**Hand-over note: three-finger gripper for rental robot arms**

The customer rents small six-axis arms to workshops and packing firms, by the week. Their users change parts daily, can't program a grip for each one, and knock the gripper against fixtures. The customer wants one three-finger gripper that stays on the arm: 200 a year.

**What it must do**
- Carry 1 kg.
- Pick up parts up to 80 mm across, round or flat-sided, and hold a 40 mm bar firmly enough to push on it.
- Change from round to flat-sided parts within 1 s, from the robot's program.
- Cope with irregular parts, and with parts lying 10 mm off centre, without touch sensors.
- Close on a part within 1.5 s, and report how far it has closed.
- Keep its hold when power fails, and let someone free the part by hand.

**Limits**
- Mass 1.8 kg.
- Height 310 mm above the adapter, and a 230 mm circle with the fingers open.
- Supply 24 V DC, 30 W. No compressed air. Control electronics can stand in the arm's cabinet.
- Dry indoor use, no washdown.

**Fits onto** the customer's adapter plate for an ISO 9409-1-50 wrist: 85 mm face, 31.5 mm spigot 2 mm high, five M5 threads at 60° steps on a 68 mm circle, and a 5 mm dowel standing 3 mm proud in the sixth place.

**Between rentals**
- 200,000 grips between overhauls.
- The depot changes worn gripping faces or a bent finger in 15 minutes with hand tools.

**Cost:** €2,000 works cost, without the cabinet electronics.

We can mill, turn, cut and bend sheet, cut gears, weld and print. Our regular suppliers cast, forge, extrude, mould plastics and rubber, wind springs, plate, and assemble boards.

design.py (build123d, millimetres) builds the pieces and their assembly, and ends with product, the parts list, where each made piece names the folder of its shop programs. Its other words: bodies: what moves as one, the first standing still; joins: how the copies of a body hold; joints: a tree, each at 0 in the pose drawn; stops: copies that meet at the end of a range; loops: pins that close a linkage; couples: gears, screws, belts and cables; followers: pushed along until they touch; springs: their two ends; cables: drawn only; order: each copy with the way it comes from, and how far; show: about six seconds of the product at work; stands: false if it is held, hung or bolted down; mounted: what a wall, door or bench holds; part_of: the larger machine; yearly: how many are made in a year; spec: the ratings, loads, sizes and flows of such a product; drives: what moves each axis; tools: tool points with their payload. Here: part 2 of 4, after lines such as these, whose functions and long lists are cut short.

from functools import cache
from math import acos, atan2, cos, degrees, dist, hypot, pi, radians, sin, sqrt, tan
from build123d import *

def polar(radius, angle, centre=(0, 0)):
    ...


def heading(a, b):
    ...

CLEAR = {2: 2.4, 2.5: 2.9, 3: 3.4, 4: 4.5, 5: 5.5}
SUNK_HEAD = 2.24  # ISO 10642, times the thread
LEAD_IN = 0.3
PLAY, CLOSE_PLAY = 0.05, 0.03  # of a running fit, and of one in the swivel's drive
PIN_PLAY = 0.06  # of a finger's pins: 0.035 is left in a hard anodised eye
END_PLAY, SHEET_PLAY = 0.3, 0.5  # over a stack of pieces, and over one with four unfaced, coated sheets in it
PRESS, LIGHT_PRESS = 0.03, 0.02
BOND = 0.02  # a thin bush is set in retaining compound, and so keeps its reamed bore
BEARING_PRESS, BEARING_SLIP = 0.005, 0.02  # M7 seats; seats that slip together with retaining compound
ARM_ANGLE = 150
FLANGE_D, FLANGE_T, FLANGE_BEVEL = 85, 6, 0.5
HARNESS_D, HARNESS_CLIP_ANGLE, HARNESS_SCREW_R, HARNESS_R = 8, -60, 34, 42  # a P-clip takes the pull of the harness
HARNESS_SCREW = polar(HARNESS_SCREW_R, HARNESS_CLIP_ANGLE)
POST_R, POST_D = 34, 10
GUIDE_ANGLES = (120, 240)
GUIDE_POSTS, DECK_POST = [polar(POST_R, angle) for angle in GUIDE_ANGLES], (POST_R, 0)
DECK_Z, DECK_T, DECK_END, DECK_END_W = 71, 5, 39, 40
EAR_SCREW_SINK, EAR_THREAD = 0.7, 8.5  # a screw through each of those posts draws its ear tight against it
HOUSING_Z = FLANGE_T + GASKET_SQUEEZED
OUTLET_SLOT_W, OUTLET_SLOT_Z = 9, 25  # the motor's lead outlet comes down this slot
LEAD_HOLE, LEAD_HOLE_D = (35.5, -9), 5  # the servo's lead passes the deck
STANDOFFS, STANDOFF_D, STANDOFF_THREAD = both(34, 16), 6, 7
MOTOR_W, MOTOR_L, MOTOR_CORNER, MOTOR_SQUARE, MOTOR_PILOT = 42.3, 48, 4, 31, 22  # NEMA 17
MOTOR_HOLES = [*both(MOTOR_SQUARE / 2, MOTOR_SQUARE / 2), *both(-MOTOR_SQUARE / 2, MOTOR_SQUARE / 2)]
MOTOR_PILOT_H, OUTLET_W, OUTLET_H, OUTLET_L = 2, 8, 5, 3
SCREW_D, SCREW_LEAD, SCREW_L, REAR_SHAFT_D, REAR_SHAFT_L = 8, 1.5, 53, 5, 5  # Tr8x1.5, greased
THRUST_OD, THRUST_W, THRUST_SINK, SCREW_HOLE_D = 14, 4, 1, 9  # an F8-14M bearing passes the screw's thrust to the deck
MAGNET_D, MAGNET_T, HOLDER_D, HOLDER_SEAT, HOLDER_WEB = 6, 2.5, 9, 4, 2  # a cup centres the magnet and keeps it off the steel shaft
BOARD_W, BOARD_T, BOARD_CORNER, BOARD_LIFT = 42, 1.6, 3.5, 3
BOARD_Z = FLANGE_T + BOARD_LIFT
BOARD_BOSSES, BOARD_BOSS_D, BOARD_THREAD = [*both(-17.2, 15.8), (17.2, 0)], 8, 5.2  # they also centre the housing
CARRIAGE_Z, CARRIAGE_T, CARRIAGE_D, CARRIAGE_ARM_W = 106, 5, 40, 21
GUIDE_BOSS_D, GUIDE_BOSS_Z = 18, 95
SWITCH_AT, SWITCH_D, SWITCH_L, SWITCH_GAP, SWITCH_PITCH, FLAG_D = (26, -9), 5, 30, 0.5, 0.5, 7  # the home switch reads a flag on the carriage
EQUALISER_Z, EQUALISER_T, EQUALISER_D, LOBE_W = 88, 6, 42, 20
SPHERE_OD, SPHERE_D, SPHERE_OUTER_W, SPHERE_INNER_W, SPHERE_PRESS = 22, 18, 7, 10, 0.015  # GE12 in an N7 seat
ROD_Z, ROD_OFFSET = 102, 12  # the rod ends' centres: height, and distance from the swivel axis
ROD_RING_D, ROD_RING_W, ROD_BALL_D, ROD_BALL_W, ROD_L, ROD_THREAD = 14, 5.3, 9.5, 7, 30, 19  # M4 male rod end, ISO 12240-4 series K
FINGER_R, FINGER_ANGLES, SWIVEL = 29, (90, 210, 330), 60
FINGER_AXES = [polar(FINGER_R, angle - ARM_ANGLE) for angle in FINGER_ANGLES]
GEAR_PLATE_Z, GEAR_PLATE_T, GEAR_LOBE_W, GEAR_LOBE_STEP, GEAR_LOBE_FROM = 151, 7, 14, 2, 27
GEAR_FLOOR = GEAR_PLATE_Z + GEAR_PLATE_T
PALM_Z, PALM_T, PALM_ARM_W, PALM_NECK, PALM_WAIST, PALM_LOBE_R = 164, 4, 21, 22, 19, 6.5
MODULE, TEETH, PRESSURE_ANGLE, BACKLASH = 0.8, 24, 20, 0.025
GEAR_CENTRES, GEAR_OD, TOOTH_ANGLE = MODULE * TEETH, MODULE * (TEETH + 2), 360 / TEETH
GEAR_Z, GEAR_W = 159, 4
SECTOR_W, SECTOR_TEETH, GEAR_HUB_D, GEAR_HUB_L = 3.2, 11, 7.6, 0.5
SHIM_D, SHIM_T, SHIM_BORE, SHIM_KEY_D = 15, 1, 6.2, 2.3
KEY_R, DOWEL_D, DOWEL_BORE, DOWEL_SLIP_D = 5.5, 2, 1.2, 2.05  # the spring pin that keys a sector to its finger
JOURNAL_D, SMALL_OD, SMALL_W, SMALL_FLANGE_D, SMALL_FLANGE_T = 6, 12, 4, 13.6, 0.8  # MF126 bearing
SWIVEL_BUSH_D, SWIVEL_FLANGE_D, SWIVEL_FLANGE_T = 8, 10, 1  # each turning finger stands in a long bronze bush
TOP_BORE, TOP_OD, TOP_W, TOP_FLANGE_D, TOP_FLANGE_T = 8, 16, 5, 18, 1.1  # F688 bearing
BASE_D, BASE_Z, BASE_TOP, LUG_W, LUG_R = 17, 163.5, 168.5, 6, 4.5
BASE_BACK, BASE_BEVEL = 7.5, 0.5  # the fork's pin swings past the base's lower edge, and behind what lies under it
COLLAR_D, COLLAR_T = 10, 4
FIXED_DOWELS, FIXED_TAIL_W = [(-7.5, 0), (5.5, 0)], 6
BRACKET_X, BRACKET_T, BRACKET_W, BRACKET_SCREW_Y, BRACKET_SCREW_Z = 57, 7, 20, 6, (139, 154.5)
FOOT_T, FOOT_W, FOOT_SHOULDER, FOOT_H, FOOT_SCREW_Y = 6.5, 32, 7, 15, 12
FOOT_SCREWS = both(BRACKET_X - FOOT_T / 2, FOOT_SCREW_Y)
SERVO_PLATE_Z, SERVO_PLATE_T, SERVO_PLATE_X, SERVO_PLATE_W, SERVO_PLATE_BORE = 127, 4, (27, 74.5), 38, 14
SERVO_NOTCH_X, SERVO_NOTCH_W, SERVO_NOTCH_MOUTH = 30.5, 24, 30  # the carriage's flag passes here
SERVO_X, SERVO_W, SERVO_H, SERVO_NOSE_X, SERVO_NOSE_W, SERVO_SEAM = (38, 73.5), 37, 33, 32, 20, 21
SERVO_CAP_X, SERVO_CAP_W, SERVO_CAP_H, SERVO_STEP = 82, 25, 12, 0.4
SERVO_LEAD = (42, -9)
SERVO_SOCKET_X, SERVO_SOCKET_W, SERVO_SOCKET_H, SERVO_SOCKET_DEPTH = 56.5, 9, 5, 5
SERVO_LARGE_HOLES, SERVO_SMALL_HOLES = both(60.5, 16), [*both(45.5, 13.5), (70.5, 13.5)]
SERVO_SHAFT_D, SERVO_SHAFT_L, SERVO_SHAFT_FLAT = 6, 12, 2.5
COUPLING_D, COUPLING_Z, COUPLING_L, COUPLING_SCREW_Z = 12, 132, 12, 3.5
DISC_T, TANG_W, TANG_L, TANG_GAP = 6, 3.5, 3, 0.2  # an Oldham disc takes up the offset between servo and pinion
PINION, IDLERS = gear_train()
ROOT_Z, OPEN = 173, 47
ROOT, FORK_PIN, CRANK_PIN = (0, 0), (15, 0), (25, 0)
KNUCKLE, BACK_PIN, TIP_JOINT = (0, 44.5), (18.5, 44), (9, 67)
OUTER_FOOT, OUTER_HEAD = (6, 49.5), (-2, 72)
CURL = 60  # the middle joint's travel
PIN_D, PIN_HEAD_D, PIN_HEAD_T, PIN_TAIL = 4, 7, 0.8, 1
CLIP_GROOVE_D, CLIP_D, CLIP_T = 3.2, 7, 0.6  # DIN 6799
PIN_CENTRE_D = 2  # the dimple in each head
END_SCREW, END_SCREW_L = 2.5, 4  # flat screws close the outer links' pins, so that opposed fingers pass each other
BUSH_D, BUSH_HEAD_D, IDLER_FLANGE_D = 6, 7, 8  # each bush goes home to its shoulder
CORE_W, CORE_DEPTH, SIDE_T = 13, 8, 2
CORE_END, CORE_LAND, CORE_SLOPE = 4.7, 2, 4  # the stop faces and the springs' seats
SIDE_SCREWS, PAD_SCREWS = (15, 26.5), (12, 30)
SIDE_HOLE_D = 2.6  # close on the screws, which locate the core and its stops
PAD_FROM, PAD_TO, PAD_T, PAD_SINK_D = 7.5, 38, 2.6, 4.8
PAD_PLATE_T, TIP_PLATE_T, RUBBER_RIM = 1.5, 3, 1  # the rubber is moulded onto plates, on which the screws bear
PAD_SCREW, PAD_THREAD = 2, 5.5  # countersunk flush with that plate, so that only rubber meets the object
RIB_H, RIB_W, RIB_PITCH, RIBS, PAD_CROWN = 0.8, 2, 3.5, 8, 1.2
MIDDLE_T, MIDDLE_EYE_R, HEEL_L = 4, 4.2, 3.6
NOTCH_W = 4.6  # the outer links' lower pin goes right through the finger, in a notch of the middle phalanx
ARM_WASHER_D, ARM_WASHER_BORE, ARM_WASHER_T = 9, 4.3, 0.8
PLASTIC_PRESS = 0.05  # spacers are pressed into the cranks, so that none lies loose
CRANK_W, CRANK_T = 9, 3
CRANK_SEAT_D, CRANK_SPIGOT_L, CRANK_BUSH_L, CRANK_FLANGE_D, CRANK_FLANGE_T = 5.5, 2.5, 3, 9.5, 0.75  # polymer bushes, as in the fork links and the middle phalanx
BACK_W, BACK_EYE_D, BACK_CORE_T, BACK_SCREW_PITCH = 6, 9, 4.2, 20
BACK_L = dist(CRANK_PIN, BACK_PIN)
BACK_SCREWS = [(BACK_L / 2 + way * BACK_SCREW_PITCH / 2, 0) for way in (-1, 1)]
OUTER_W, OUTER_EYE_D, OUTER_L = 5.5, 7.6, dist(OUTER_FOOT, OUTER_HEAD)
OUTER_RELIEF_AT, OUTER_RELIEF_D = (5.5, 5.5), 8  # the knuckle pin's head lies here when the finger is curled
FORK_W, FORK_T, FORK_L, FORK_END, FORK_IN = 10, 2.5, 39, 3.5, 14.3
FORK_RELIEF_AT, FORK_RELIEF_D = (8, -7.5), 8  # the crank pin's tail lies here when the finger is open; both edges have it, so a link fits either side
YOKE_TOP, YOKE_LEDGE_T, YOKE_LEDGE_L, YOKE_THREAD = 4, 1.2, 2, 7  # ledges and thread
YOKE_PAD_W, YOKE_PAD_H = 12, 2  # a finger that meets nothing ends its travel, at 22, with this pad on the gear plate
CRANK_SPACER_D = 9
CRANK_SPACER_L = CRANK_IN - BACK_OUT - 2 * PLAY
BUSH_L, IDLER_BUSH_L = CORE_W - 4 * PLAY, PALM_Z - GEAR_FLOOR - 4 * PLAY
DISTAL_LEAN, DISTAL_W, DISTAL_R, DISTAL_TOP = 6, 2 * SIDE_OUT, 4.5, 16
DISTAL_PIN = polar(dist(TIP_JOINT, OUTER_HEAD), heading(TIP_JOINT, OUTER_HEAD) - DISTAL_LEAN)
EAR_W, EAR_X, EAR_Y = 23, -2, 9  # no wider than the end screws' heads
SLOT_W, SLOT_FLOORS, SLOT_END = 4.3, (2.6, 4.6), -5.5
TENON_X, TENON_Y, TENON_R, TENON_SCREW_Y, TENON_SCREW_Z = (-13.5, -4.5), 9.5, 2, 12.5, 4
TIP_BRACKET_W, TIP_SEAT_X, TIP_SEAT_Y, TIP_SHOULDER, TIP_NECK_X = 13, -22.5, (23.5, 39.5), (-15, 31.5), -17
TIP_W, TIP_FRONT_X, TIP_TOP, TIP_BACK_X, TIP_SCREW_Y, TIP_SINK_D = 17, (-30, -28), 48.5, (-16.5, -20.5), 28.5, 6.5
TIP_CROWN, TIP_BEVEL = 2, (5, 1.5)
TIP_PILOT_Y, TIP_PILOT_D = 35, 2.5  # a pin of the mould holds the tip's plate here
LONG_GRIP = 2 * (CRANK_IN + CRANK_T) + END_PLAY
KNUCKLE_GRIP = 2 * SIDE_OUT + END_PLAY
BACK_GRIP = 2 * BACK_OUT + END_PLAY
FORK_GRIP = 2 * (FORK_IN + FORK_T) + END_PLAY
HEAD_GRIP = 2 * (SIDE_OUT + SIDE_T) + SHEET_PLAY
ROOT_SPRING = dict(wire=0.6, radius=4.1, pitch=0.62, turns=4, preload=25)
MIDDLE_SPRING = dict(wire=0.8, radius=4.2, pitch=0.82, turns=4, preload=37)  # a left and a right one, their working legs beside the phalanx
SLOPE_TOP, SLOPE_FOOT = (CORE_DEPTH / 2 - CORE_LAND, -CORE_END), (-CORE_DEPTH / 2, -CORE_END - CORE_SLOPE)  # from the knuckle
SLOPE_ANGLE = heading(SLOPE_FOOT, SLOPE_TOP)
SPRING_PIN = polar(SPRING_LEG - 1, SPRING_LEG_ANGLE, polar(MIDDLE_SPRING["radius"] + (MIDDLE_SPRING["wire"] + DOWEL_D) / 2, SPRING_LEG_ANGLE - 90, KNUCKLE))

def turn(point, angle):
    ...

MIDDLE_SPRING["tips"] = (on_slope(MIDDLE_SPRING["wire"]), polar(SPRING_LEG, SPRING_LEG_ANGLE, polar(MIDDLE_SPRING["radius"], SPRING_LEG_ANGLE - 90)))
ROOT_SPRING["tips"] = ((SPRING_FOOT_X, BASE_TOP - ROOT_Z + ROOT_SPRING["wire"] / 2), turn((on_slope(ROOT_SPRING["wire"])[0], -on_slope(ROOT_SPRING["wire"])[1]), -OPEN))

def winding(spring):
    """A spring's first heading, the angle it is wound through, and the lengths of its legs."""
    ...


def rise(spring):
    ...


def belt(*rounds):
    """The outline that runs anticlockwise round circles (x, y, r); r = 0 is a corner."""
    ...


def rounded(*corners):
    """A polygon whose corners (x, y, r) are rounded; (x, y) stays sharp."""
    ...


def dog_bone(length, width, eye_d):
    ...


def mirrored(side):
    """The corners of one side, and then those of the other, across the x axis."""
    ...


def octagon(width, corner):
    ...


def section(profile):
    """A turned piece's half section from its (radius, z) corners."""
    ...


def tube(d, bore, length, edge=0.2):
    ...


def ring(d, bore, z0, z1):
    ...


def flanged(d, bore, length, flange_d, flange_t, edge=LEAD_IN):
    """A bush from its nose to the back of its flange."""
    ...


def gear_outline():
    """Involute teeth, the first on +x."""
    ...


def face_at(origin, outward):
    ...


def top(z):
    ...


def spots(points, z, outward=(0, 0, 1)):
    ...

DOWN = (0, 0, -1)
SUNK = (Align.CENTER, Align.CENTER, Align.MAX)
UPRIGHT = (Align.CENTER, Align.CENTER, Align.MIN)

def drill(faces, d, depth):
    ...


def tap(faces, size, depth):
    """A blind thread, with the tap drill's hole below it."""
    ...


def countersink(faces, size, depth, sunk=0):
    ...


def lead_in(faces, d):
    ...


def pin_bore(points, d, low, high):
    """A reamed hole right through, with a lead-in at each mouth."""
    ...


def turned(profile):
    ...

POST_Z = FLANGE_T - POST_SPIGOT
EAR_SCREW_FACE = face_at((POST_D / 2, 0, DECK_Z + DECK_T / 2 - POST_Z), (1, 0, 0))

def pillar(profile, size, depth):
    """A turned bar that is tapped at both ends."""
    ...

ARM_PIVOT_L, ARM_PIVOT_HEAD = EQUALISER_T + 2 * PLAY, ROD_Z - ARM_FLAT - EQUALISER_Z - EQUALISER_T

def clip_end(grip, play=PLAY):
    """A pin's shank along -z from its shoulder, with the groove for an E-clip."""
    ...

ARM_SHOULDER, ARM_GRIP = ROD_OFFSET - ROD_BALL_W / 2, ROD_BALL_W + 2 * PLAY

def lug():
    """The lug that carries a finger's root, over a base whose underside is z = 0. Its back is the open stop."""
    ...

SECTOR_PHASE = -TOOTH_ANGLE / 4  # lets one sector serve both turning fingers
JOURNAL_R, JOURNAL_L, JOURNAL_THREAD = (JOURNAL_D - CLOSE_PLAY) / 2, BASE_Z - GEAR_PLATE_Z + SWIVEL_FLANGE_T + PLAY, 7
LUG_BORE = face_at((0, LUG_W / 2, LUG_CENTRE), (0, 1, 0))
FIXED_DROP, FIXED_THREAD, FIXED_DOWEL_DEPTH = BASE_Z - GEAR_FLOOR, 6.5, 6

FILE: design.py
@cache
def make_fixed_base():
    with BuildPart() as part:
        with BuildSketch(top(-FIXED_DROP)):
            add(belt((0, 0, BASE_D / 2), (*FIXED_DOWELS[0], FIXED_TAIL_W / 2)))
        extrude(amount=BASE_TOP - GEAR_FLOOR)
        with Locations((BASE_BACK, 0, BASE_BEVEL)):
            Box(BASE_D, BASE_D, FIXED_DROP + BASE_BEVEL, align=(Align.MIN, Align.CENTER, Align.MAX), mode=Mode.SUBTRACT)
        extrude(lug(), LUG_W / 2, both=True)
        drill([LUG_BORE], BUSH_D, LUG_W)
        lead_in([LUG_BORE], BUSH_D)
        drill(spots(FIXED_DOWELS[:1], -FIXED_DROP, DOWN), DOWEL_SLIP_D, BASE_TOP - GEAR_FLOOR)
        drill(spots(FIXED_DOWELS[1:], -FIXED_DROP, DOWN), DOWEL_SLIP_D, FIXED_DOWEL_DEPTH)
        tap(spots([(0, 0)], -FIXED_DROP, DOWN), 4, FIXED_THREAD)
    return part.part


def sector_blank():
    """The teeth run out into a plain back, which clears the cranks and the fork's pin."""
    ends = [(*polar(GEAR_OD / 2, way * SECTOR_TEETH * TOOTH_ANGLE / 2), 0) for way in (-1, 1)]
    with BuildSketch() as sketch:
        add(belt(*ends, (0, 0, BASE_BACK)))
        with BuildLine():
            ThreePointArc(ends[0][:2], (GEAR_OD / 2, 0), ends[1][:2])
            Line(ends[1][:2], ends[0][:2])
        make_face()
    return sketch.sketch


@cache
def make_sector():
    with BuildPart() as part:
        with BuildSketch():
            add(gear_outline())
            add(sector_blank(), mode=Mode.INTERSECT)
        extrude(amount=SECTOR_W)
        Cylinder(GEAR_HUB_D / 2, GEAR_HUB_L, align=SUNK)
        drill([top(SECTOR_W)], JOURNAL_D, SECTOR_W + GEAR_HUB_L)
        lead_in([top(SECTOR_W)], JOURNAL_D)
        drill(spots([(-KEY_R, 0)], SECTOR_W), DOWEL_D, SECTOR_W)
    return part.part


@cache
def make_sector_shim():
    with BuildPart() as part:
        with BuildSketch():
            Circle(SHIM_D / 2)
            Circle(SHIM_BORE / 2, mode=Mode.SUBTRACT)
            with Locations((KEY_R, 0)):
                Circle(SHIM_KEY_D / 2, mode=Mode.SUBTRACT)
        extrude(amount=SHIM_T)
    return part.part


SECTOR_Z = BASE_Z - SHIM_T - SECTOR_W
SWIVEL_BUSH_L = JOURNAL_L - SHIM_T - SECTOR_W - GEAR_HUB_L - SWIVEL_FLANGE_T - END_PLAY
SWIVEL_BUSH_PROFILE = flanged(SWIVEL_BUSH_D - BOND, JOURNAL_D, SWIVEL_BUSH_L, SWIVEL_FLANGE_D, SWIVEL_FLANGE_T)
COLLAR_PROFILE = tube(COLLAR_D, CLEAR[3], COLLAR_T, LEAD_IN)


@cache
def make_swivel_bush():
    return turned(SWIVEL_BUSH_PROFILE)


@cache
def make_collar():
    return turned(COLLAR_PROFILE)


IDLER_PROFILE = [(BUSH_D / 2, 0), (GEAR_OD / 2, 0), (GEAR_OD / 2, GEAR_W), (BUSH_D / 2, GEAR_W)]


@cache
def make_idler():
    with BuildPart() as part:
        extrude(gear_outline(), GEAR_W)
        drill([top(GEAR_W)], BUSH_D, GEAR_W)
        lead_in([top(GEAR_W)], BUSH_D)
    return part.part


PINION_Z = GEAR_FLOOR + SMALL_FLANGE_T + GEAR_HUB_L
PINION_FOOT, PINION_TOP, PINION_SHOULDER = COUPLING_Z + COUPLING_L + DISC_T - TANG_L + TANG_GAP - PINION_Z, PALM_Z + TOP_W - PINION_Z, PALM_Z - 2 * PLAY - PINION_Z
LOW_JOURNAL_R, TOP_JOURNAL_R, CENTRE_HOLE_D = (JOURNAL_D - BEARING_SLIP) / 2, (TOP_BORE - BEARING_SLIP) / 2, 3
PINION_PROFILE = [(0, PINION_FOOT), (LOW_JOURNAL_R - LEAD_IN, PINION_FOOT), (LOW_JOURNAL_R, PINION_FOOT + LEAD_IN), (LOW_JOURNAL_R, -GEAR_HUB_L), (GEAR_HUB_D / 2, -GEAR_HUB_L), (GEAR_HUB_D / 2, 0),
                  (GEAR_OD / 2, 0), (GEAR_OD / 2, GEAR_W), (TOP_BORE / 2 + 1, GEAR_W), (TOP_BORE / 2 + 1, PINION_SHOULDER), (TOP_JOURNAL_R, PINION_SHOULDER),
                  (TOP_JOURNAL_R, PINION_TOP - LEAD_IN), (TOP_JOURNAL_R - LEAD_IN, PINION_TOP), (CENTRE_HOLE_D / 2, PINION_TOP), (0, PINION_TOP - CENTRE_HOLE_D / 2)]


def tang(z, length, axis):
    """Cuts two flats up from a piece's lower end, and leads them in."""
    half = (TANG_W - CLOSE_PLAY) / 2
    for way in (-1, 1):
        with BuildSketch(Plane((0, 0, z), Vector(0, 0, 1).cross(axis.direction), axis.direction)) as flat:
            Polygon(*[(way * x, y) for x, y in ((half - LEAD_IN, 0), (COUPLING_D, 0), (COUPLING_D, length), (half, length), (half, LEAD_IN))][::way], align=None)
        extrude(flat.sketch, COUPLING_D, both=True, mode=Mode.SUBTRACT)


def tang_slot(z, axis):
    """Cuts the slot for a tang down from a piece's top, with its lead-in."""
    half = TANG_W / 2
    with BuildSketch(Plane((0, 0, z), Vector(0, 0, 1).cross(axis.direction), axis.direction)) as slot:
        Polygon((half + LEAD_IN, 0), (-half - LEAD_IN, 0), (-half, -LEAD_IN), (-half, -TANG_L), (half, -TANG_L), (half, -LEAD_IN), align=None)
    extrude(slot.sketch, COUPLING_D, both=True, mode=Mode.SUBTRACT)


@cache
def make_pinion_shaft():
    with BuildPart() as part:
        revolve(section([(min(r, GEAR_CENTRES / 2 - 2 * MODULE), z) for r, z in PINION_PROFILE]), Axis.Z)
        extrude(gear_outline(), GEAR_W)
        tang(PINION_FOOT, TANG_L, Axis.X)
    return part.part


COUPLING_BORE_L = 8
COUPLING_PROFILE = tube(COUPLING_D, SERVO_SHAFT_D, COUPLING_L, LEAD_IN)[:-1] + [(0, COUPLING_L), (0, COUPLING_BORE_L), (SERVO_SHAFT_D / 2, COUPLING_BORE_L)]
COUPLING_SCREW_FACE = face_at((0, COUPLING_D / 2, COUPLING_SCREW_Z), (0, 1, 0))


@cache
def make_coupling():
    with BuildPart() as part:
        revolve(section(COUPLING_PROFILE), Axis.Z)
        tang_slot(COUPLING_L, Axis.Y)
        drill([COUPLING_SCREW_FACE], 3, COUPLING_D / 2)
    return part.part


DISC_TANG_L = TANG_L - TANG_GAP
DISC_PROFILE = tube(COUPLING_D, 0, DISC_TANG_L + DISC_T, LEAD_IN)


@cache
def make_coupling_disc():
    with BuildPart() as part:
        revolve(section(DISC_PROFILE), Axis.Z)
        tang(0, DISC_TANG_L, Axis.Y)
        tang_slot(DISC_TANG_L + DISC_T, Axis.X)
    return part.part


@cache
def make_servo_plate():
    (x0, x1), half = SERVO_PLATE_X, SERVO_PLATE_W / 2
    with BuildPart() as part:
        extrude(rounded(*mirrored([(x1, half, 3), (x0, half, 3), (x0, SERVO_NOTCH_MOUTH / 2), (SERVO_NOTCH_X, SERVO_NOTCH_W / 2, 4.2)])), SERVO_PLATE_T)
        drill(spots([PINION], SERVO_PLATE_T), SERVO_PLATE_BORE, SERVO_PLATE_T)
        drill(spots(STANDOFFS + SERVO_LARGE_HOLES, SERVO_PLATE_T), CLEAR[3], SERVO_PLATE_T)
        drill(spots(SERVO_SMALL_HOLES, SERVO_PLATE_T), CLEAR[2.5], SERVO_PLATE_T)
        countersink(spots(FOOT_SCREWS, 0, DOWN), 3, SERVO_PLATE_T)
    return part.part


FOOT_Z, FOOT_THREAD = SERVO_PLATE_Z + SERVO_PLATE_T, 5
FOOT_HOLES = [(y, BRACKET_SCREW_Z[0] - FOOT_Z) for y in (-BRACKET_SCREW_Y, BRACKET_SCREW_Y)]
FOOT_FACES = [face_at((y, 0, FOOT_T / 2), (0, -1, 0)) for y in (-FOOT_SCREW_Y, FOOT_SCREW_Y)]


@cache
def make_bracket_foot():
    with BuildPart() as part:
        extrude(rounded((-FOOT_W / 2, 0), (FOOT_W / 2, 0), (FOOT_W / 2, FOOT_SHOULDER, 3), (BRACKET_W / 2, FOOT_H, 3), (-BRACKET_W / 2, FOOT_H, 3), (-FOOT_W / 2, FOOT_SHOULDER, 3)), FOOT_T)
        drill(spots(FOOT_HOLES, FOOT_T), 4, FOOT_T)
        tap(FOOT_FACES, 3, FOOT_THREAD)
    return part.part


BRACKET_L, BRACKET_THREAD = PALM_Z - FOOT_Z - 1, 7.5
BRACKET_HOLES = [(y, z - PALM_Z) for z in BRACKET_SCREW_Z for y in (-BRACKET_SCREW_Y, BRACKET_SCREW_Y)]
BRACKET_FACE = face_at((0, 0, BRACKET_T / 2), (0, 1, 0))


@cache
def make_servo_bracket():
    with BuildPart() as part:
        extrude(rounded((-BRACKET_W / 2, -BRACKET_L, 2), (BRACKET_W / 2, -BRACKET_L, 2), (BRACKET_W / 2, 0), (-BRACKET_W / 2, 0)), BRACKET_T)
        drill(spots(BRACKET_HOLES, BRACKET_T), CLEAR[4], BRACKET_T)
        tap([BRACKET_FACE], 4, BRACKET_THREAD)
    return part.part


# ======================================================================== Finger
def plate(outline, thickness, bores=(), holes=()):
    """A flat link; its pins' bores and its plain holes are (points, diameter)."""
    with BuildPart() as part:
        extrude(outline, thickness)
        for points, d in bores:
            pin_bore(points, d, 0, thickness)
        for points, d in holes:
            drill(spots(points, thickness), d, thickness)
    return part.part


SIDE_HOLES = [(0, y) for y in SIDE_SCREWS]


@cache
def make_finger_side_plate():
    half = CORE_DEPTH / 2
    with BuildSketch() as outline:
        for start, end in ((ROOT, KNUCKLE), (KNUCKLE, OUTER_FOOT)):
            add(belt((*start, half), (*end, half)))
        fillet([v for v in outline.vertices() if abs(v.X - half) < 1e-6 and v.Y > KNUCKLE[1] / 2], 6)
    return plate(outline.sketch, SIDE_T, [([ROOT, KNUCKLE, OUTER_FOOT], PIN_D)], [(SIDE_HOLES, SIDE_HOLE_D)])


PAD_FACES = [face_at((-CORE_DEPTH / 2, y, CORE_W / 2), (-1, 0, 0)) for y in PAD_SCREWS]


@cache
def make_finger_core():
    end = [(CORE_DEPTH / 2, -CORE_END), SLOPE_TOP, SLOPE_FOOT]
    with BuildPart() as part:
        extrude(rounded(*[(x, KNUCKLE[1] + y) for x, y in end], *[(x, -y) for x, y in end[::-1]]), CORE_W)
        drill(spots(SIDE_HOLES, CORE_W), 2.5, CORE_W)
        tap(PAD_FACES, PAD_SCREW, PAD_THREAD)
    return part.part


PAD_HOLES, PAD_MIDDLE = [(0, y) for y in PAD_SCREWS], (PAD_FROM + PAD_TO) / 2


def pad_plate_outline():
    with BuildSketch() as sketch:
        with Locations((0, PAD_MIDDLE)):
            RectangleRounded(CORE_W - 2 * RUBBER_RIM, PAD_TO - PAD_FROM - 2 * RUBBER_RIM, 1)
    return sketch.sketch


@cache
def make_pad_plate():
    with BuildPart() as part:
        extrude(pad_plate_outline(), PAD_PLATE_T)
        countersink(spots(PAD_HOLES, PAD_PLATE_T), PAD_SCREW, PAD_PLATE_T)
    return part.part


@cache
def make_finger_pad():
    """Lies on z = 0, ribs up; its face is crowned across the finger."""
    half, crest = CORE_W / 2, PAD_T + RIB_H
    with BuildPart() as part:
        with BuildSketch():
            with Locations((0, PAD_MIDDLE)):
                RectangleRounded(CORE_W, PAD_TO - PAD_FROM, 1)
        extrude(amount=PAD_T)
        with BuildSketch(top(PAD_T)):
            with Locations((0, PAD_MIDDLE)), GridLocations(0, RIB_PITCH, 1, RIBS):
                RectangleRounded(CORE_W - 1, RIB_W, 0.6)
        extrude(amount=RIB_H, taper=15)
        with BuildSketch(Plane.XZ):
            with BuildLine():
                Polyline((half, crest - PAD_CROWN), (half, 0), (-half, 0), (-half, crest - PAD_CROWN))
                ThreePointArc((-half, crest - PAD_CROWN), (0, crest - PLAY), (half, crest - PAD_CROWN))
            make_face()
        extrude(amount=-PAD_TO, mode=Mode.INTERSECT)
        drill(spots(PAD_HOLES, crest), PAD_SINK_D, crest)
        extrude(pad_plate_outline(), PAD_PLATE_T, mode=Mode.SUBTRACT)
    return part.part


def middle_notch():
    """The way of the outer links' lower pin about the knuckle, open to the lower edge."""
    reach, curled = dist(KNUCKLE, OUTER_FOOT), heading(KNUCKLE, OUTER_FOOT) - CURL
    with BuildSketch() as sketch:
        with BuildLine() as path:
            CenterArc(KNUCKLE, reach, curled, CURL)
        SlotArc(path.line.edge(), NOTCH_W)
        with Locations(polar(reach, curled, KNUCKLE)):
            Rectangle(NOTCH_W, CORE_END, align=(Align.CENTER, Align.MAX))
    return sketch.sketch


@cache
def make_middle_phalanx():
    """Its lower edge is the straight stop; its heel lands on the core's slope when the finger is curled."""
    x, y = turn(polar(HEEL_L, SLOPE_ANGLE + 180, SLOPE_TOP), -CURL)
    with BuildPart() as part:
        with BuildSketch():
            add(belt((*KNUCKLE, CORE_END), (*BACK_PIN, MIDDLE_EYE_R), (*TIP_JOINT, MIDDLE_EYE_R), (x, KNUCKLE[1] + y, 0)))
            add(middle_notch(), mode=Mode.SUBTRACT)
        extrude(amount=MIDDLE_T)
        chamfer(part.edges().filter_by(Axis.Z, reverse=True), LEAD_IN)  # leads it into the back link and the distal block
        for points, d in (([KNUCKLE], BUSH_D), ([BACK_PIN, TIP_JOINT], CRANK_SEAT_D)):
            drill(spots(points, MIDDLE_T), d, MIDDLE_T)
            lead_in(spots(points, MIDDLE_T), d)
        drill(spots([SPRING_PIN], MIDDLE_T), DOWEL_D, MIDDLE_T)
    return part.part


@cache
def make_outer_link():
    with BuildSketch() as outline:
        add(dog_bone(OUTER_L, OUTER_W, OUTER_EYE_D))
        with Locations(OUTER_RELIEF_AT):
            Circle(OUTER_RELIEF_D / 2, mode=Mode.SUBTRACT)
    return plate(outline.sketch, SIDE_T, [([(0, 0), (OUTER_L, 0)], PIN_D)])


@cache
def make_back_plate():
    return plate(dog_bone(BACK_L, BACK_W, BACK_EYE_D), SIDE_T, [([(0, 0), (BACK_L, 0)], PIN_D)], [(BACK_SCREWS, CLEAR[2])])


@cache
def make_back_core():
    return plate(belt(*[(*p, BACK_W / 2) for p in BACK_SCREWS]), BACK_CORE_T, holes=[(BACK_SCREWS, CLEAR[2])])


@cache
def make_crank():
    return plate(belt((*ROOT, CRANK_W / 2), (*CRANK_PIN, CRANK_W / 2)), CRANK_T, [([ROOT, FORK_PIN, CRANK_PIN], CRANK_SEAT_D)])


@cache
def make_fork_link():
    half, end = FORK_W / 2, -FORK_L - FORK_END
    x, y = FORK_RELIEF_AT
    with BuildSketch() as outline:
        add(belt((0, 0, half), (2 - half, end + 2, 2), (half - 2, end + 2, 2)))
        with Locations((-x, y), (x, y)):
            Circle(FORK_RELIEF_D / 2, mode=Mode.SUBTRACT)
    return plate(outline.sketch, FORK_T, [([(0, 0)], CRANK_SEAT_D)], [([(0, -FORK_L)], CLEAR[4])])


YOKE_ENDS = [face_at((way * FORK_IN, 0, 0), (way, 0, 0)) for way in (-1, 1)]


@cache
def make_yoke():
    """The fork links stand on its two ledges; the rod end is screwed in from below."""
    with BuildPart() as part:
        with Locations((0, 0, -FORK_END)):
            Box(2 * FORK_IN, FORK_W, FORK_END + YOKE_TOP, align=UPRIGHT)
            Box(2 * (FORK_IN + YOKE_LEDGE_L), FORK_W, YOKE_LEDGE_T, align=SUNK)
        with Locations(top(YOKE_TOP)):
            Box(YOKE_PAD_W, FORK_W, YOKE_PAD_H, align=UPRIGHT)
        drill([top(YOKE_TOP + YOKE_PAD_H)], 4, YOKE_PAD_H + YOKE_TOP + FORK_END + YOKE_LEDGE_T)
        tap(YOKE_ENDS, 4, YOKE_THREAD)
    return part.part


TENON_SCREW_FACES = [face_at((DISTAL_R, TENON_SCREW_Y, way * TENON_SCREW_Z), (1, 0, 0)) for way in (-1, 1)]
TENON_L, TENON_MIDDLE, TENON_NECK = TENON_X[1] - TENON_X[0], sum(TENON_X) / 2, DISTAL_TOP + 0.5
MORTISE, MORTISE_R = (TENON_L + 2 * PLAY, TIP_BRACKET_W + 4 * PLAY), TENON_R - 0.2


@cache
def make_distal_block():
    front = DISTAL_PIN[0] - DISTAL_R
    with BuildPart() as part:
        extrude(belt((0, 0, DISTAL_R), (DISTAL_R, DISTAL_TOP, 0), (front + 1, DISTAL_TOP, 0), (front, DISTAL_TOP - 1, 0), (*DISTAL_PIN, DISTAL_R)), DISTAL_W / 2, both=True)
        extrude(rounded((EAR_X, EAR_Y, 1), (DISTAL_R, EAR_Y), (DISTAL_R, DISTAL_TOP), (EAR_X, DISTAL_TOP)), EAR_W / 2, both=True)
        pin_bore([(0, 0), DISTAL_PIN], PIN_D, -DISTAL_W / 2, DISTAL_W / 2)
        with BuildSketch(Plane.XZ.offset(-SLOT_FLOORS[0])):
            Rectangle(2 * EAR_W, SLOT_W)
        extrude(amount=DISTAL_TOP, mode=Mode.SUBTRACT)
        with BuildSketch(Plane.XZ.offset(-SLOT_FLOORS[1])):
            SlotCenterPoint((DISTAL_R, 0), (SLOT_END, 0), SLOT_W)
        extrude(amount=DISTAL_TOP, mode=Mode.SUBTRACT)
        with BuildSketch(Plane.XZ.offset(-DISTAL_TOP)):
            with Locations((TENON_MIDDLE, 0)):
                RectangleRounded(*MORTISE, MORTISE_R)
        extrude(amount=DISTAL_TOP - TENON_Y, mode=Mode.SUBTRACT)
        chamfer(part.faces().sort_by(Axis.Y)[-1].inner_wires()[0].edges(), LEAD_IN)
        drill(TENON_SCREW_FACES, CLEAR[2.5], DISTAL_R - TENON_MIDDLE)
    return part.part


TIP_SCREW_FACE, TIP_THREAD = face_at((TIP_SEAT_X, TIP_SCREW_Y, 0), (-1, 0, 0)), 6
TIP_SEAT = Plane((TIP_SEAT_X, 0, 0), (0, 0, 1), (-1, 0, 0))
TENON_TAP_FACES = [face_at((TENON_X[1], TENON_SCREW_Y, way * TENON_SCREW_Z), (1, 0, 0)) for way in (-1, 1)]


@cache
def make_tip_bracket():
    (x0, x1), (y0, y1), neck = TENON_X, TIP_SEAT_Y, TENON_NECK
    with BuildPart() as part:
        extrude(rounded((x0, neck), (x1, neck), (x1, TIP_SHOULDER[1], 1), (*TIP_SHOULDER, 2.2), (TIP_NECK_X, y1), (TIP_SEAT_X, y1, 0.6), (TIP_SEAT_X, y0), (x0, y0, 2.2)), TIP_BRACKET_W / 2, both=True)
        with BuildSketch(Plane.XZ.offset(-neck)):
            with Locations((TENON_MIDDLE, 0)):
                RectangleRounded(TENON_L, TIP_BRACKET_W, TENON_R)
        extrude(amount=neck - TENON_Y)
        drill(TENON_TAP_FACES, 2.5, TENON_L)
        tap([TIP_SCREW_FACE], 3, TIP_THREAD)
    return part.part


def tip_plate_outline():
    with BuildSketch() as sketch:
        with Locations((0, sum(TIP_SEAT_Y) / 2)):
            RectangleRounded(TIP_BRACKET_W - RUBBER_RIM, TIP_SEAT_Y[1] - TIP_SEAT_Y[0] - 2 * RUBBER_RIM, 1)
    return sketch.sketch


@cache
def make_tip_plate():
    return plate(tip_plate_outline(), TIP_PLATE_T, holes=[([(0, TIP_SCREW_Y)], CLEAR[3]), ([(0, TIP_PILOT_Y)], TIP_PILOT_D)])


TIP_ORIGIN = Pos(TIP_SEAT_X, TIP_SCREW_Y)
RUBBER_SEAT = TIP_ORIGIN.inverse() * TIP_SEAT.location


@cache
def make_fingertip():
    """Drawn about the point where its screw passes the seat."""
    (low, high), (foot, crest) = ([x - TIP_SEAT_X for x in xs] for xs in (TIP_FRONT_X, TIP_BACK_X))
    y0, y1, end = (y - TIP_SCREW_Y for y in (*TIP_SEAT_Y, TIP_TOP))
    half, (wide, deep) = TIP_W / 2, TIP_BEVEL
    with BuildPart() as part:
        extrude(rounded((low, y0), (0, y0), (0, y1), (foot, y1), (crest, end), (high, end)), half, both=True)
        with BuildSketch(Plane.YZ):
            with BuildLine():
                Polyline((end - TIP_CROWN, half), (y0, half), (y0, -half), (end - TIP_CROWN, -half))
                ThreePointArc((end - TIP_CROWN, -half), (end - 0.1, 0), (end - TIP_CROWN, half))
            make_face()
        extrude(amount=TIP_W, both=True, mode=Mode.INTERSECT)
        for way in (-1, 1):  # facets that let the three tips meet
            a, b, c = Vector(low, y0, way * half), Vector(high, end, way * (half - wide)), Vector(high + deep, end, way * half)
            split(bisect_by=face_at(a, (b - a).cross(c - a) * way))
        drill([face_at((low, 0, 0), (-1, 0, 0))], TIP_SINK_D, -low)
        extrude(RUBBER_SEAT * tip_plate_outline(), TIP_PLATE_T, mode=Mode.SUBTRACT)
    return part.part


def pin_profile(grip, play=PIN_PLAY, seat=0):
    """A headed pin. Its seat, the length under the head, is a press fit."""
    r, centre, (*shank, (journal, _)) = PIN_HEAD_D / 2, PIN_CENTRE_D / 2, clip_end(grip, play)
    neck = [(journal, -seat), *[((PIN_D + LIGHT_PRESS) / 2, z) for z in (LEAD_IN - seat, 0) if seat]]
    return [*shank, *neck, (r, 0), (r, PIN_HEAD_T - 0.2), (r - 0.2, PIN_HEAD_T), (centre, PIN_HEAD_T), (0, PIN_HEAD_T - centre)]


def joint_bush_profile(seat):
    """The nose slips through the bore; the head sets the depth. Both carry a spring."""
    stand, nose = (BUSH_L - seat) / 2, BUSH_D - 2 * PLAY
    return [*tube(nose, PIN_D, BUSH_L, LEAD_IN)[:3], (nose / 2, stand - LEAD_IN), ((BUSH_D + PRESS) / 2, stand), *flanged(BUSH_D + PRESS, PIN_D, stand + seat, BUSH_HEAD_D, stand)[3:]]


LONG_PIN_PROFILE, KNUCKLE_PIN_PROFILE, BACK_PIN_PROFILE, FORK_PIN_PROFILE = map(pin_profile, (LONG_GRIP, KNUCKLE_GRIP, BACK_GRIP, FORK_GRIP))

IDLER_GRIP = PALM_Z + PALM_T - GEAR_PLATE_Z + END_PLAY
IDLER_PIN_PROFILE = pin_profile(IDLER_GRIP, PLAY, GEAR_PLATE_T)  # tight in the gear plate, so that only the bush turns
HEAD_PIN_PROFILE, END_THREAD = tube(PIN_D - PIN_PLAY, 0, HEAD_GRIP, LEAD_IN), END_SCREW_L + 1
ROOT_BUSH_PROFILE, KNUCKLE_BUSH_PROFILE = joint_bush_profile(LUG_W), joint_bush_profile(MIDDLE_T)
IDLER_STAND = (IDLER_BUSH_L - GEAR_W) / 2
IDLER_BUSH_PROFILE = flanged(BUSH_D - BOND, PIN_D, IDLER_BUSH_L - IDLER_STAND, IDLER_FLANGE_D, IDLER_STAND)
CRANK_SPACER_PROFILE = flanged(CRANK_SEAT_D + PLASTIC_PRESS, PIN_D, CRANK_SPIGOT_L, CRANK_SPACER_D, CRANK_SPACER_L)


@cache
def make_long_pin():
    return turned(LONG_PIN_PROFILE)


@cache
def make_knuckle_pin():
    return turned(KNUCKLE_PIN_PROFILE)


@cache
def make_back_pin():
    return turned(BACK_PIN_PROFILE)


@cache
def make_fork_pin():
    return turned(FORK_PIN_PROFILE)


@cache
def make_head_pin():
    return pillar(HEAD_PIN_PROFILE, END_SCREW, END_THREAD)


@cache
def make_idler_pin():
    return turned(IDLER_PIN_PROFILE)


@cache
def make_root_bush():
    return turned(ROOT_BUSH_PROFILE)


@cache
def make_knuckle_bush():
    return turned(KNUCKLE_BUSH_PROFILE)


@cache
def make_idler_bush():
    return turned(IDLER_BUSH_PROFILE)


@cache
def make_crank_spacer():
    return turned(CRANK_SPACER_PROFILE)


def torsion_spring(spring):
    (first, last), r, wire = spring["tips"], spring["radius"], spring["wire"]
    start, wound, *legs = winding(spring)
    with BuildPart() as part:
        with BuildSketch(Plane.XZ):
            with Locations((r, rise(spring) / 2)):
                RectangleRounded(wire + 0.02, rise(spring) + wire + 0.02, 0.45 * wire)
        revolve(axis=Axis.Z)
        for tip, z, angle, length in ((first, 0, start, legs[0]), (last, rise(spring), start + wound + 180, legs[1])):
            with Locations(face_at((*tip, z), (*polar(1, angle), 0))):
                Cylinder(wire / 2, length, align=UPRIGHT)
    return part.part


@cache
def make_root_spring():
    return torsion_spring(ROOT_SPRING)


@cache
def make_middle_spring():
    return torsion_spring(MIDDLE_SPRING)


@cache
def make_left_middle_spring():
    with BuildPart() as part:
        add(torsion_spring(MIDDLE_SPRING))
        mirror(about=Plane.XY, mode=Mode.REPLACE)
    return part.part


# ======================================================================== Bought parts
KEY = {2: 1.5, 2.5: 1.5, 3: 2, 4: 2.5, 5: 3}  # across the flats of the hexagon socket


def shank(d, length, z=0):
    end = 0.12 * d
    return [(0, -length), (d / 2 - end, -length), (d / 2, end - length), (d / 2, z)]


def socket(z, across, depth):
    with BuildSketch(top(z)) as sketch:
        RegularPolygon(across / 2, 6, major_radius=False)
    extrude(sketch.sketch, -depth, mode=Mode.SUBTRACT)


@cache
def make_button_screw(d, length):
    head, high = {2.5: (4.7, 1.4), 3: (5.7, 1.65), 4: (7.6, 2.2), 5: (9.5, 2.75)}[d]
    with BuildPart() as part:
        with BuildSketch(Plane.XZ):
            with BuildLine():
                Polyline((0.4 * d, high), (0, high), *shank(d, length), (head / 2, 0), (head / 2, 0.15 * high))
                RadiusArc((head / 2, 0.15 * high), (0.4 * d, high), -0.55 * head)
            make_face()
        revolve(axis=Axis.Z)
        socket(high, KEY[d], 0.65 * high)
    return part.part


@cache
def make_cap_screw(d, length):
    head = {2: 3.8, 2.5: 4.5, 3: 5.5, 4: 7}[d]
    with BuildPart() as part:
        revolve(section([*shank(d, length), (head / 2, 0), (head / 2, 0.9 * d), (0.45 * head, d), (0, d)]), Axis.Z)
        socket(d, KEY[d] + 0.5 * (d > 2), 0.55 * d)
    return part.part


@cache
def make_sunk_screw(d, length):
    head = SUNK_HEAD * d
    with BuildPart() as part:
        revolve(section([*shank(d, length, (d - head) / 2), (head / 2, 0), (0, 0)]), Axis.Z)
        socket(0, KEY[d], 0.44 * d)
    return part.part


@cache
def make_end_screw():
    with BuildPart() as part:
        revolve(section([*shank(END_SCREW, END_SCREW_L), (PIN_HEAD_D / 2, 0), (PIN_HEAD_D / 2, 0.3), (PIN_HEAD_D / 2 - 1, PIN_HEAD_T), (0, PIN_HEAD_T)]), Axis.Z)
        socket(PIN_HEAD_T, 1.3, 1.2)
    return part.part


@cache
def make_set_screw(d, length):
    with BuildPart() as part:
        revolve(section([*shank(d, length), (0, 0)]), Axis.Z)
        socket(0, d / 2, 0.4 * d)
    return part.part


@cache
def make_nut(d, across, high):
    with BuildPart() as part:
        with BuildSketch():
            RegularPolygon(across / 2, 6, major_radius=False)
        extrude(amount=high)
        revolve(section([(d / 2, 0), (across / 2, 0), (0.6 * across, 0.07 * across), (0.6 * across, high - 0.07 * across), (across / 2, high), (d / 2, high)]), Axis.Z, mode=Mode.INTERSECT)
    return part.part


@cache
def make_arm_washer():
    return turned(ring(ARM_WASHER_D, ARM_WASHER_BORE, 0, ARM_WASHER_T))


@cache
def make_crank_bush():
    return turned(flanged(CRANK_SEAT_D + PRESS, PIN_D, CRANK_BUSH_L - CRANK_FLANGE_T, CRANK_FLANGE_D, CRANK_FLANGE_T))


@cache
def make_link_bush():
    return turned(tube(CRANK_SEAT_D + PRESS, PIN_D, MIDDLE_T, LEAD_IN))


@cache
def make_spring_pin(length):
    # ISO 8752 as fitted: its slot is drawn shut
    return turned(tube(DOWEL_D + LIGHT_PRESS, DOWEL_BORE, length))


@cache
def make_clip():
    """Open toward +x."""
    with BuildPart() as part:
        with BuildSketch():
            Circle(CLIP_D / 2)
            Circle(CLIP_GROOVE_D / 2, mode=Mode.SUBTRACT)
            Rectangle(CLIP_D, 0.85 * CLIP_GROOVE_D, align=(Align.MIN, Align.CENTER), mode=Mode.SUBTRACT)
        extrude(amount=CLIP_T)
    return part.part


THRUST_RACE_T = 1


@cache
def make_thrust_race():
    return turned(ring(THRUST_OD, SCREW_D + 0.2, 0, THRUST_RACE_T))


@cache
def make_thrust_balls():
    """The shaft's race, with the balls in their cage."""
    r, outside, cage = SCREW_D / 2, THRUST_OD / 2 - 0.1, THRUST_W - THRUST_RACE_T
    return turned([(r + 0.5, THRUST_RACE_T), (outside - 0.4, THRUST_RACE_T), (outside - 0.4, cage), (outside, cage), (outside, THRUST_W), (r, THRUST_W), (r, cage), (r + 0.5, cage)])


@cache
def make_bearing_inner(bore, od, width):
    r, outside = bore / 2, (bore + 0.3 * (od - bore)) / 2
    return turned([(r + 0.2, -width), (outside, -width), (outside, 0), (r + 0.2, 0), (r, -0.2), (r, 0.2 - width)])


@cache
def make_bearing_outer(bore, od, width, flange_d, flange_t):
    """With its balls and shields; the flange's face is z = 0."""
    inner, shield = (bore + 0.3 * (od - bore)) / 2 + PLAY, od / 2 - 0.15 * (od - bore)
    return turned([(inner, 0.3 - width), (shield, 0.3 - width), (shield, -width), (od / 2, -width), (od / 2, -flange_t), (flange_d / 2, -flange_t), (flange_d / 2, 0), (shield, 0), (shield, -0.3), (inner, -0.3)])


@cache
def make_ball(d, width, bore):
    with BuildPart() as part:
        Sphere(d / 2)
        Cylinder(d, width, mode=Mode.INTERSECT)
        Cylinder(bore / 2, width, mode=Mode.SUBTRACT)
        chamfer([e for e in part.edges().filter_by(GeomType.CIRCLE) if abs(e.radius - bore / 2) < 1e-6], LEAD_IN)
    return part.part


@cache
def make_sphere_race():
    with BuildPart() as part:
        Cylinder(SPHERE_OD / 2, SPHERE_OUTER_W)
        Sphere((SPHERE_D + PLAY) / 2, mode=Mode.SUBTRACT)
    return part.part


@cache
def make_rod_end():
    """The eye lies about z; the shank points along +y."""
    with BuildPart() as part:
        Cylinder(ROD_RING_D / 2, ROD_RING_W)
        chamfer(part.edges().filter_by(GeomType.CIRCLE), 0.5)
        with Locations(face_at((0, 0, 0), (0, 1, 0))):
            Cylinder(2, ROD_L, align=UPRIGHT)
        Sphere((ROD_BALL_D + PLAY) / 2, mode=Mode.SUBTRACT)
    return part.part


MOTOR_THREAD, MOTOR_BELL = 4.5, 9
OUTLET_Z = OUTLET_SLOT_Z + OUTLET_H / 2


@cache
def make_grip_motor():
    """The mounting face is z = 0."""
    with BuildPart() as part:
        for z, length, corner in ((0, MOTOR_BELL, MOTOR_CORNER), (-MOTOR_BELL, MOTOR_L - 2 * MOTOR_BELL, MOTOR_CORNER + 2), (MOTOR_BELL - MOTOR_L, MOTOR_BELL, MOTOR_CORNER)):
            with BuildSketch(top(z)):
                Polygon(*octagon(MOTOR_W, corner), align=None)
            extrude(amount=-length)
        Cylinder((MOTOR_PILOT - PLAY) / 2, MOTOR_PILOT_H, align=UPRIGHT)
        drill([top(MOTOR_PILOT_H)], SCREW_D + 2 * PLAY, MOTOR_L + MOTOR_PILOT_H)
        drill([top(-MOTOR_BELL)], 26, MOTOR_L - 2 * MOTOR_BELL)
        drill(spots(MOTOR_HOLES, 0), 3, MOTOR_THREAD)
        drill(spots(MOTOR_HOLES, -MOTOR_L, DOWN), 6, 1)  # the heads of its own through-bolts lie here
        with Locations((MOTOR_W / 2, 0, OUTLET_Z - DECK_Z)):
            Box(OUTLET_L, OUTLET_W, OUTLET_H, align=(Align.MIN, Align.CENTER, Align.CENTER))
    return part.part


@cache
def make_grip_rotor():
    low, high, r = MOTOR_BELL - MOTOR_L + 2 * PLAY, -MOTOR_BELL - 2 * PLAY, SCREW_D / 2
    return turned([(0, -MOTOR_L - REAR_SHAFT_L), (REAR_SHAFT_D / 2, -MOTOR_L - REAR_SHAFT_L), (REAR_SHAFT_D / 2, -MOTOR_L), (r, -MOTOR_L), (r, low), (12.9, low), (12.9, high), (r, high),
                   (r, SCREW_L - 1), (r - 1, SCREW_L), (0, SCREW_L)])


@cache
def make_magnet():
    return turned(tube(MAGNET_D, 0, MAGNET_T))


SERVO_THREAD, SERVO_HUB_D, SERVO_HUB_T = 5, 11, 4
SERVO_SOCKETS = [*[Plane((SERVO_SOCKET_X, way * (SERVO_W / 2 - SERVO_STEP), 3.5 - SERVO_H), (1, 0, 0), (0, way, 0)) for way in (-1, 1)], Plane((*SERVO_LEAD, -SERVO_H), (0, 1, 0), DOWN)]


@cache
def make_servo():
    """The mounting face is z = 0."""
    (x0, x1), half, nose = SERVO_X, SERVO_W / 2, SERVO_NOSE_W / 2
    with BuildPart() as part:
        for z, length, step in ((0, SERVO_SEAM, 0), (-SERVO_SEAM, SERVO_H - SERVO_SEAM, SERVO_STEP)):
            side = [(x1 - step, half - step, 3), (x0 + step, half - step, 2), (x0 + step, nose), (SERVO_NOSE_X + step, nose, 2)]
            with BuildSketch(top(z)):
                add(rounded(*mirrored(side)))
            extrude(amount=-length)
        drill(spots([PINION], 0), SERVO_SHAFT_D + 2 * PLAY, 1.5)
        drill(spots([PINION], -1.5), SERVO_HUB_D + 2 * PLAY, SERVO_HUB_T + 2 * PLAY)
        drill(spots(SERVO_LARGE_HOLES, 0), 3, SERVO_THREAD)
        drill(spots(SERVO_SMALL_HOLES, 0), 2.5, SERVO_THREAD)
        with Locations(*SERVO_SOCKETS):
            Box(SERVO_SOCKET_W, SERVO_SOCKET_H, SERVO_SOCKET_DEPTH, align=SUNK, mode=Mode.SUBTRACT)
    return part.part


@cache
def make_servo_cap():
    with BuildPart() as part:
        Box(SERVO_CAP_X - SERVO_X[1], SERVO_CAP_W, SERVO_CAP_H, align=(Align.MIN, Align.CENTER, Align.MIN))
        fillet(part.edges().filter_by(Axis.X), 1.5)
    return part.part


@cache
def make_servo_output():
    with BuildPart() as part:
        Cylinder(SERVO_SHAFT_D / 2, SERVO_SHAFT_L, align=UPRIGHT)
        Cylinder(SERVO_SHAFT_D / 2, 1.5 + PLAY, align=SUNK)
        with Locations((0, 0, -1.5 - PLAY)):
            Cylinder(SERVO_HUB_D / 2, SERVO_HUB_T, align=SUNK)
        with Locations((0, SERVO_SHAFT_FLAT, SERVO_PLATE_T)):
            Box(SERVO_SHAFT_D, SERVO_SHAFT_D, SERVO_SHAFT_L, align=(Align.CENTER, Align.MIN, Align.MIN), mode=Mode.SUBTRACT)
    return part.part


SOCKET_WALL, PLUG_L = 0.7, 6.5


@cache
def make_servo_socket():
    with BuildPart() as part:
        Box(SERVO_SOCKET_W, SERVO_SOCKET_H, SERVO_SOCKET_DEPTH, align=SUNK)
        Box(SERVO_SOCKET_W - 2 * SOCKET_WALL, SERVO_SOCKET_H - 2 * SOCKET_WALL, SERVO_SOCKET_DEPTH - SOCKET_WALL, align=SUNK, mode=Mode.SUBTRACT)
    return part.part


@cache
def make_servo_plug():
    with BuildPart() as part:
        Box(SERVO_SOCKET_W - 2 * SOCKET_WALL + PRESS, SERVO_SOCKET_H - 2 * SOCKET_WALL + PRESS, SERVO_SOCKET_DEPTH - SOCKET_WALL, align=SUNK)
        Box(SERVO_SOCKET_W, SERVO_SOCKET_H, PLUG_L - SERVO_SOCKET_DEPTH, align=UPRIGHT)
    return part.part


@cache
def make_home_switch():
    return turned(tube(SWITCH_D, 0, SWITCH_L, 0.4))


HARNESS_CLIP_T, HARNESS_CLIP_W, LEAD_BORE = 0.8, 8, 3


@cache
def make_harness_clip():
    """Its screw is the z axis; the harness runs along y."""
    reach, r = HARNESS_R - HARNESS_SCREW_R, HARNESS_D / 2 + HARNESS_CLIP_T
    with BuildPart() as part:
        with BuildSketch(Plane.XZ):
            with Locations((-HARNESS_CLIP_W / 2, 0)):
                Rectangle(reach + HARNESS_CLIP_W / 2, 2 * HARNESS_CLIP_T, align=(Align.MIN, Align.MIN))
            with Locations((reach, r)):
                Circle(r)
                Circle(HARNESS_D / 2, mode=Mode.SUBTRACT)
        extrude(amount=HARNESS_CLIP_W / 2, both=True)
        drill([top(2 * HARNESS_CLIP_T)], CLEAR[3], 2 * HARNESS_CLIP_T)
    return part.part


@cache
def make_grommet(hole, bore, wall):
    # The wall's outer face is z = 0; the slit is drawn shut
    lip, r = 0.65 * hole, hole / 2
    return turned([(bore / 2, 1.2), (lip - 0.5, 1.2), (lip, 0.7), (lip, 0), (r, 0), (r, -wall), (lip, -wall), (r, -wall - 1.2), (bore / 2, -wall - 1.2)])


# ======================================================================== Where everything stands
FRAME, OVER = Rot(0, 0, ARM_ANGLE), Rot(180, 0, 0)
AXES = [Rot(0, 0, angle) * Pos(FINGER_R, 0, 0) for angle in FINGER_ANGLES]  # on the swivel axes, x outward
ROOTS = [axis * Pos(0, 0, ROOT_Z) * Rot(90, 0, 0) for axis in AXES]
FINGERS = [root * Rot(0, 0, -OPEN) for root in ROOTS]
DISTALS = [finger * Pos(*TIP_JOINT) * Rot(0, 0, DISTAL_LEAN) for finger in FINGERS]
BACKS = [finger * Pos(*CRANK_PIN) * Rot(0, 0, heading(CRANK_PIN, BACK_PIN)) for finger in FINGERS]
OUTERS = [finger * Pos(*OUTER_FOOT) * Rot(0, 0, heading(OUTER_FOOT, OUTER_HEAD)) for finger in FINGERS]
FORK_TOP, FORK_BALL = turn(FORK_PIN, -OPEN), (ROD_OFFSET, ROD_Z - ROOT_Z)
FORKS = [root * Pos(*FORK_TOP) * Rot(0, 0, heading(FORK_BALL, FORK_TOP) - 90) for root in ROOTS]
YOKES = [fork * Pos(0, -FORK_L) * Location(Plane((0, 0, 0), (0, 0, 1), (0, 1, 0))) for fork in FORKS]
ARMS = [axis * Pos(ARM_SHOULDER, 0, ROD_Z) * Location(Plane((0, 0, 0), (0, -1, 0), (-1, 0, 0))) for axis in AXES]
PADS = [finger * Location(Plane((-CORE_DEPTH / 2, 0, 0), (0, 0, 1), (-1, 0, 0))) for finger in FINGERS]
UPRIGHTS = Location(Plane((0, 0, 0), (0, 1, 0), (1, 0, 0)))  # a plate across the servo arm


def on_frame(points, z, then=Location()):
    return [FRAME * Pos(*p, z) * then for p in points]


def each(frames, *places):
    return [frame * Location(place) for frame in frames for place in places]


def pair(point, inner, thickness):
    """A flat piece on each side of a finger."""
    return Pos(*point, inner), Pos(*point, -inner - thickness)


def facing(point, z):
    """A screw or pin on each side of a finger, heads outward."""
    return Pos(*point, z), Pos(*point, -z) * OVER


def across(point, grip, angle):
    """A pin through each finger, its head to the front of the hand. Its clip is pushed on toward the angle."""
    return [finger * Pos(*point) * Rot(0, 0, angle) * Rot(flip, 0, 0) * Pos(0, 0, grip / 2) for finger, flip in zip(FINGERS, (0, 180, 0))]


def clipped(pins, grip, angle=0):
    return [pin * Pos(0, 0, -grip - CLIP_T) * Rot(0, 0, angle) for pin in pins]


def mesh(phase, a, b):
    """The angle of a tooth of gear b, when gear a has one at phase."""
    return 2 * heading(a, b) + 180 - phase - TOOTH_ANGLE / 2


second_phase = mesh(FINGER_ANGLES[1] - ARM_ANGLE + 180 + SECTOR_PHASE, FINGER_AXES[1], IDLERS[1])
IDLER_PHASES = [mesh(second_phase, IDLERS[1], IDLERS[0]), second_phase, mesh(second_phase, IDLERS[1], IDLERS[2])]
DRIVE = FRAME * Pos(*PINION) * Rot(0, 0, mesh(IDLER_PHASES[0], IDLERS[0], PINION) % TOOTH_ANGLE)
CENTRE, POSTS = [(0, 0)], [*GUIDE_POSTS, DECK_POST]
DECK_TOP, CARRIAGE_TOP, PALM_TOP = DECK_Z + DECK_T, CARRIAGE_Z + CARRIAGE_T, PALM_Z + PALM_T
SWITCH_Z = GUIDE_BOSS_Z - SWITCH_GAP - SWITCH_L
THRUST_Z, HOLDER_Z = DECK_TOP - THRUST_SINK, DECK_Z - MOTOR_L - REAR_SHAFT_L - HOLDER_WEB - MAGNET_T
GUIDES = [FRAME * Rot(0, 0, angle) * Pos(POST_R, 0, POST_Z) for angle in GUIDE_ANGLES]
ARM_WASHER_Z = [EQUALISER_Z - ARM_WASHER_T, *[EQUALISER_Z + EQUALISER_T - ARM_PIVOT_L - ARM_WASHER_T] * 2]
ROOT_PINS, CRANK_PINS = across(ROOT, LONG_GRIP, -45), across(CRANK_PIN, LONG_GRIP, 180)
KNUCKLE_PINS, TIP_PINS, BACK_PINS = across(KNUCKLE, KNUCKLE_GRIP, 0), across(TIP_JOINT, KNUCKLE_GRIP, 180), across(BACK_PIN, BACK_GRIP, 180)
FORK_PINS = across(FORK_PIN, FORK_GRIP, -90)
IDLER_PINS = on_frame(IDLERS, GEAR_PLATE_Z, OVER)


def inward(point, z):
    """A piece on each side of a finger, its +z toward the middle."""
    return [place * OVER for place in facing(point, z)]


def spring_pair(spring, point, inner):
    middle = (inner + CORE_W / 2) / 2
    return [Pos(*point, way * middle - rise(spring) / 2) for way in (1, -1)]


MIDDLE_SPRING_Z = (MIDDLE_T + CORE_W) / 4 + rise(MIDDLE_SPRING) / 2

AT = {
    "Base flange": [FRAME],
    "Guide post": GUIDES,
    "Deck post": on_frame([DECK_POST], POST_Z),
    "Post foot screw": on_frame(POSTS, 0, OVER),
    "Post screw with thread lock": [*on_frame(GUIDE_POSTS, GEAR_FLOOR), *on_frame([DECK_POST], DECK_TOP)],
    "Encoder board": on_frame(CENTRE, BOARD_Z),
    "Board screw": on_frame(BOARD_BOSSES, BOARD_Z + BOARD_T),
    "Harness clip": on_frame([HARNESS_SCREW], FLANGE_T, Rot(0, 0, HARNESS_CLIP_ANGLE)),
    "Harness screw": on_frame([HARNESS_SCREW], FLANGE_T + 2 * HARNESS_CLIP_T),
    "Grip motor": on_frame(CENTRE, DECK_Z),
    "Grip rotor": on_frame(CENTRE, DECK_Z),
    "Magnet holder": on_frame(CENTRE, HOLDER_Z),
    "Encoder magnet": on_frame(CENTRE, HOLDER_Z),
    "Housing gasket": on_frame(CENTRE, FLANGE_T),
    "Motor housing": on_frame(CENTRE, HOUSING_Z),
    "Deck": on_frame(CENTRE, DECK_Z),
    "Deck grommet": on_frame([LEAD_HOLE], DECK_TOP),
    "Ear screw with thread lock": each(GUIDES, EAR_SCREW_FACE.offset(-EAR_SCREW_SINK)),
    "Motor screw": on_frame(MOTOR_HOLES, DECK_TOP),
    "Thrust bearing race": on_frame(CENTRE, THRUST_Z),
    "Thrust bearing balls": on_frame(CENTRE, THRUST_Z),
    "Thrust wheel": on_frame(CENTRE, THRUST_Z + THRUST_W),
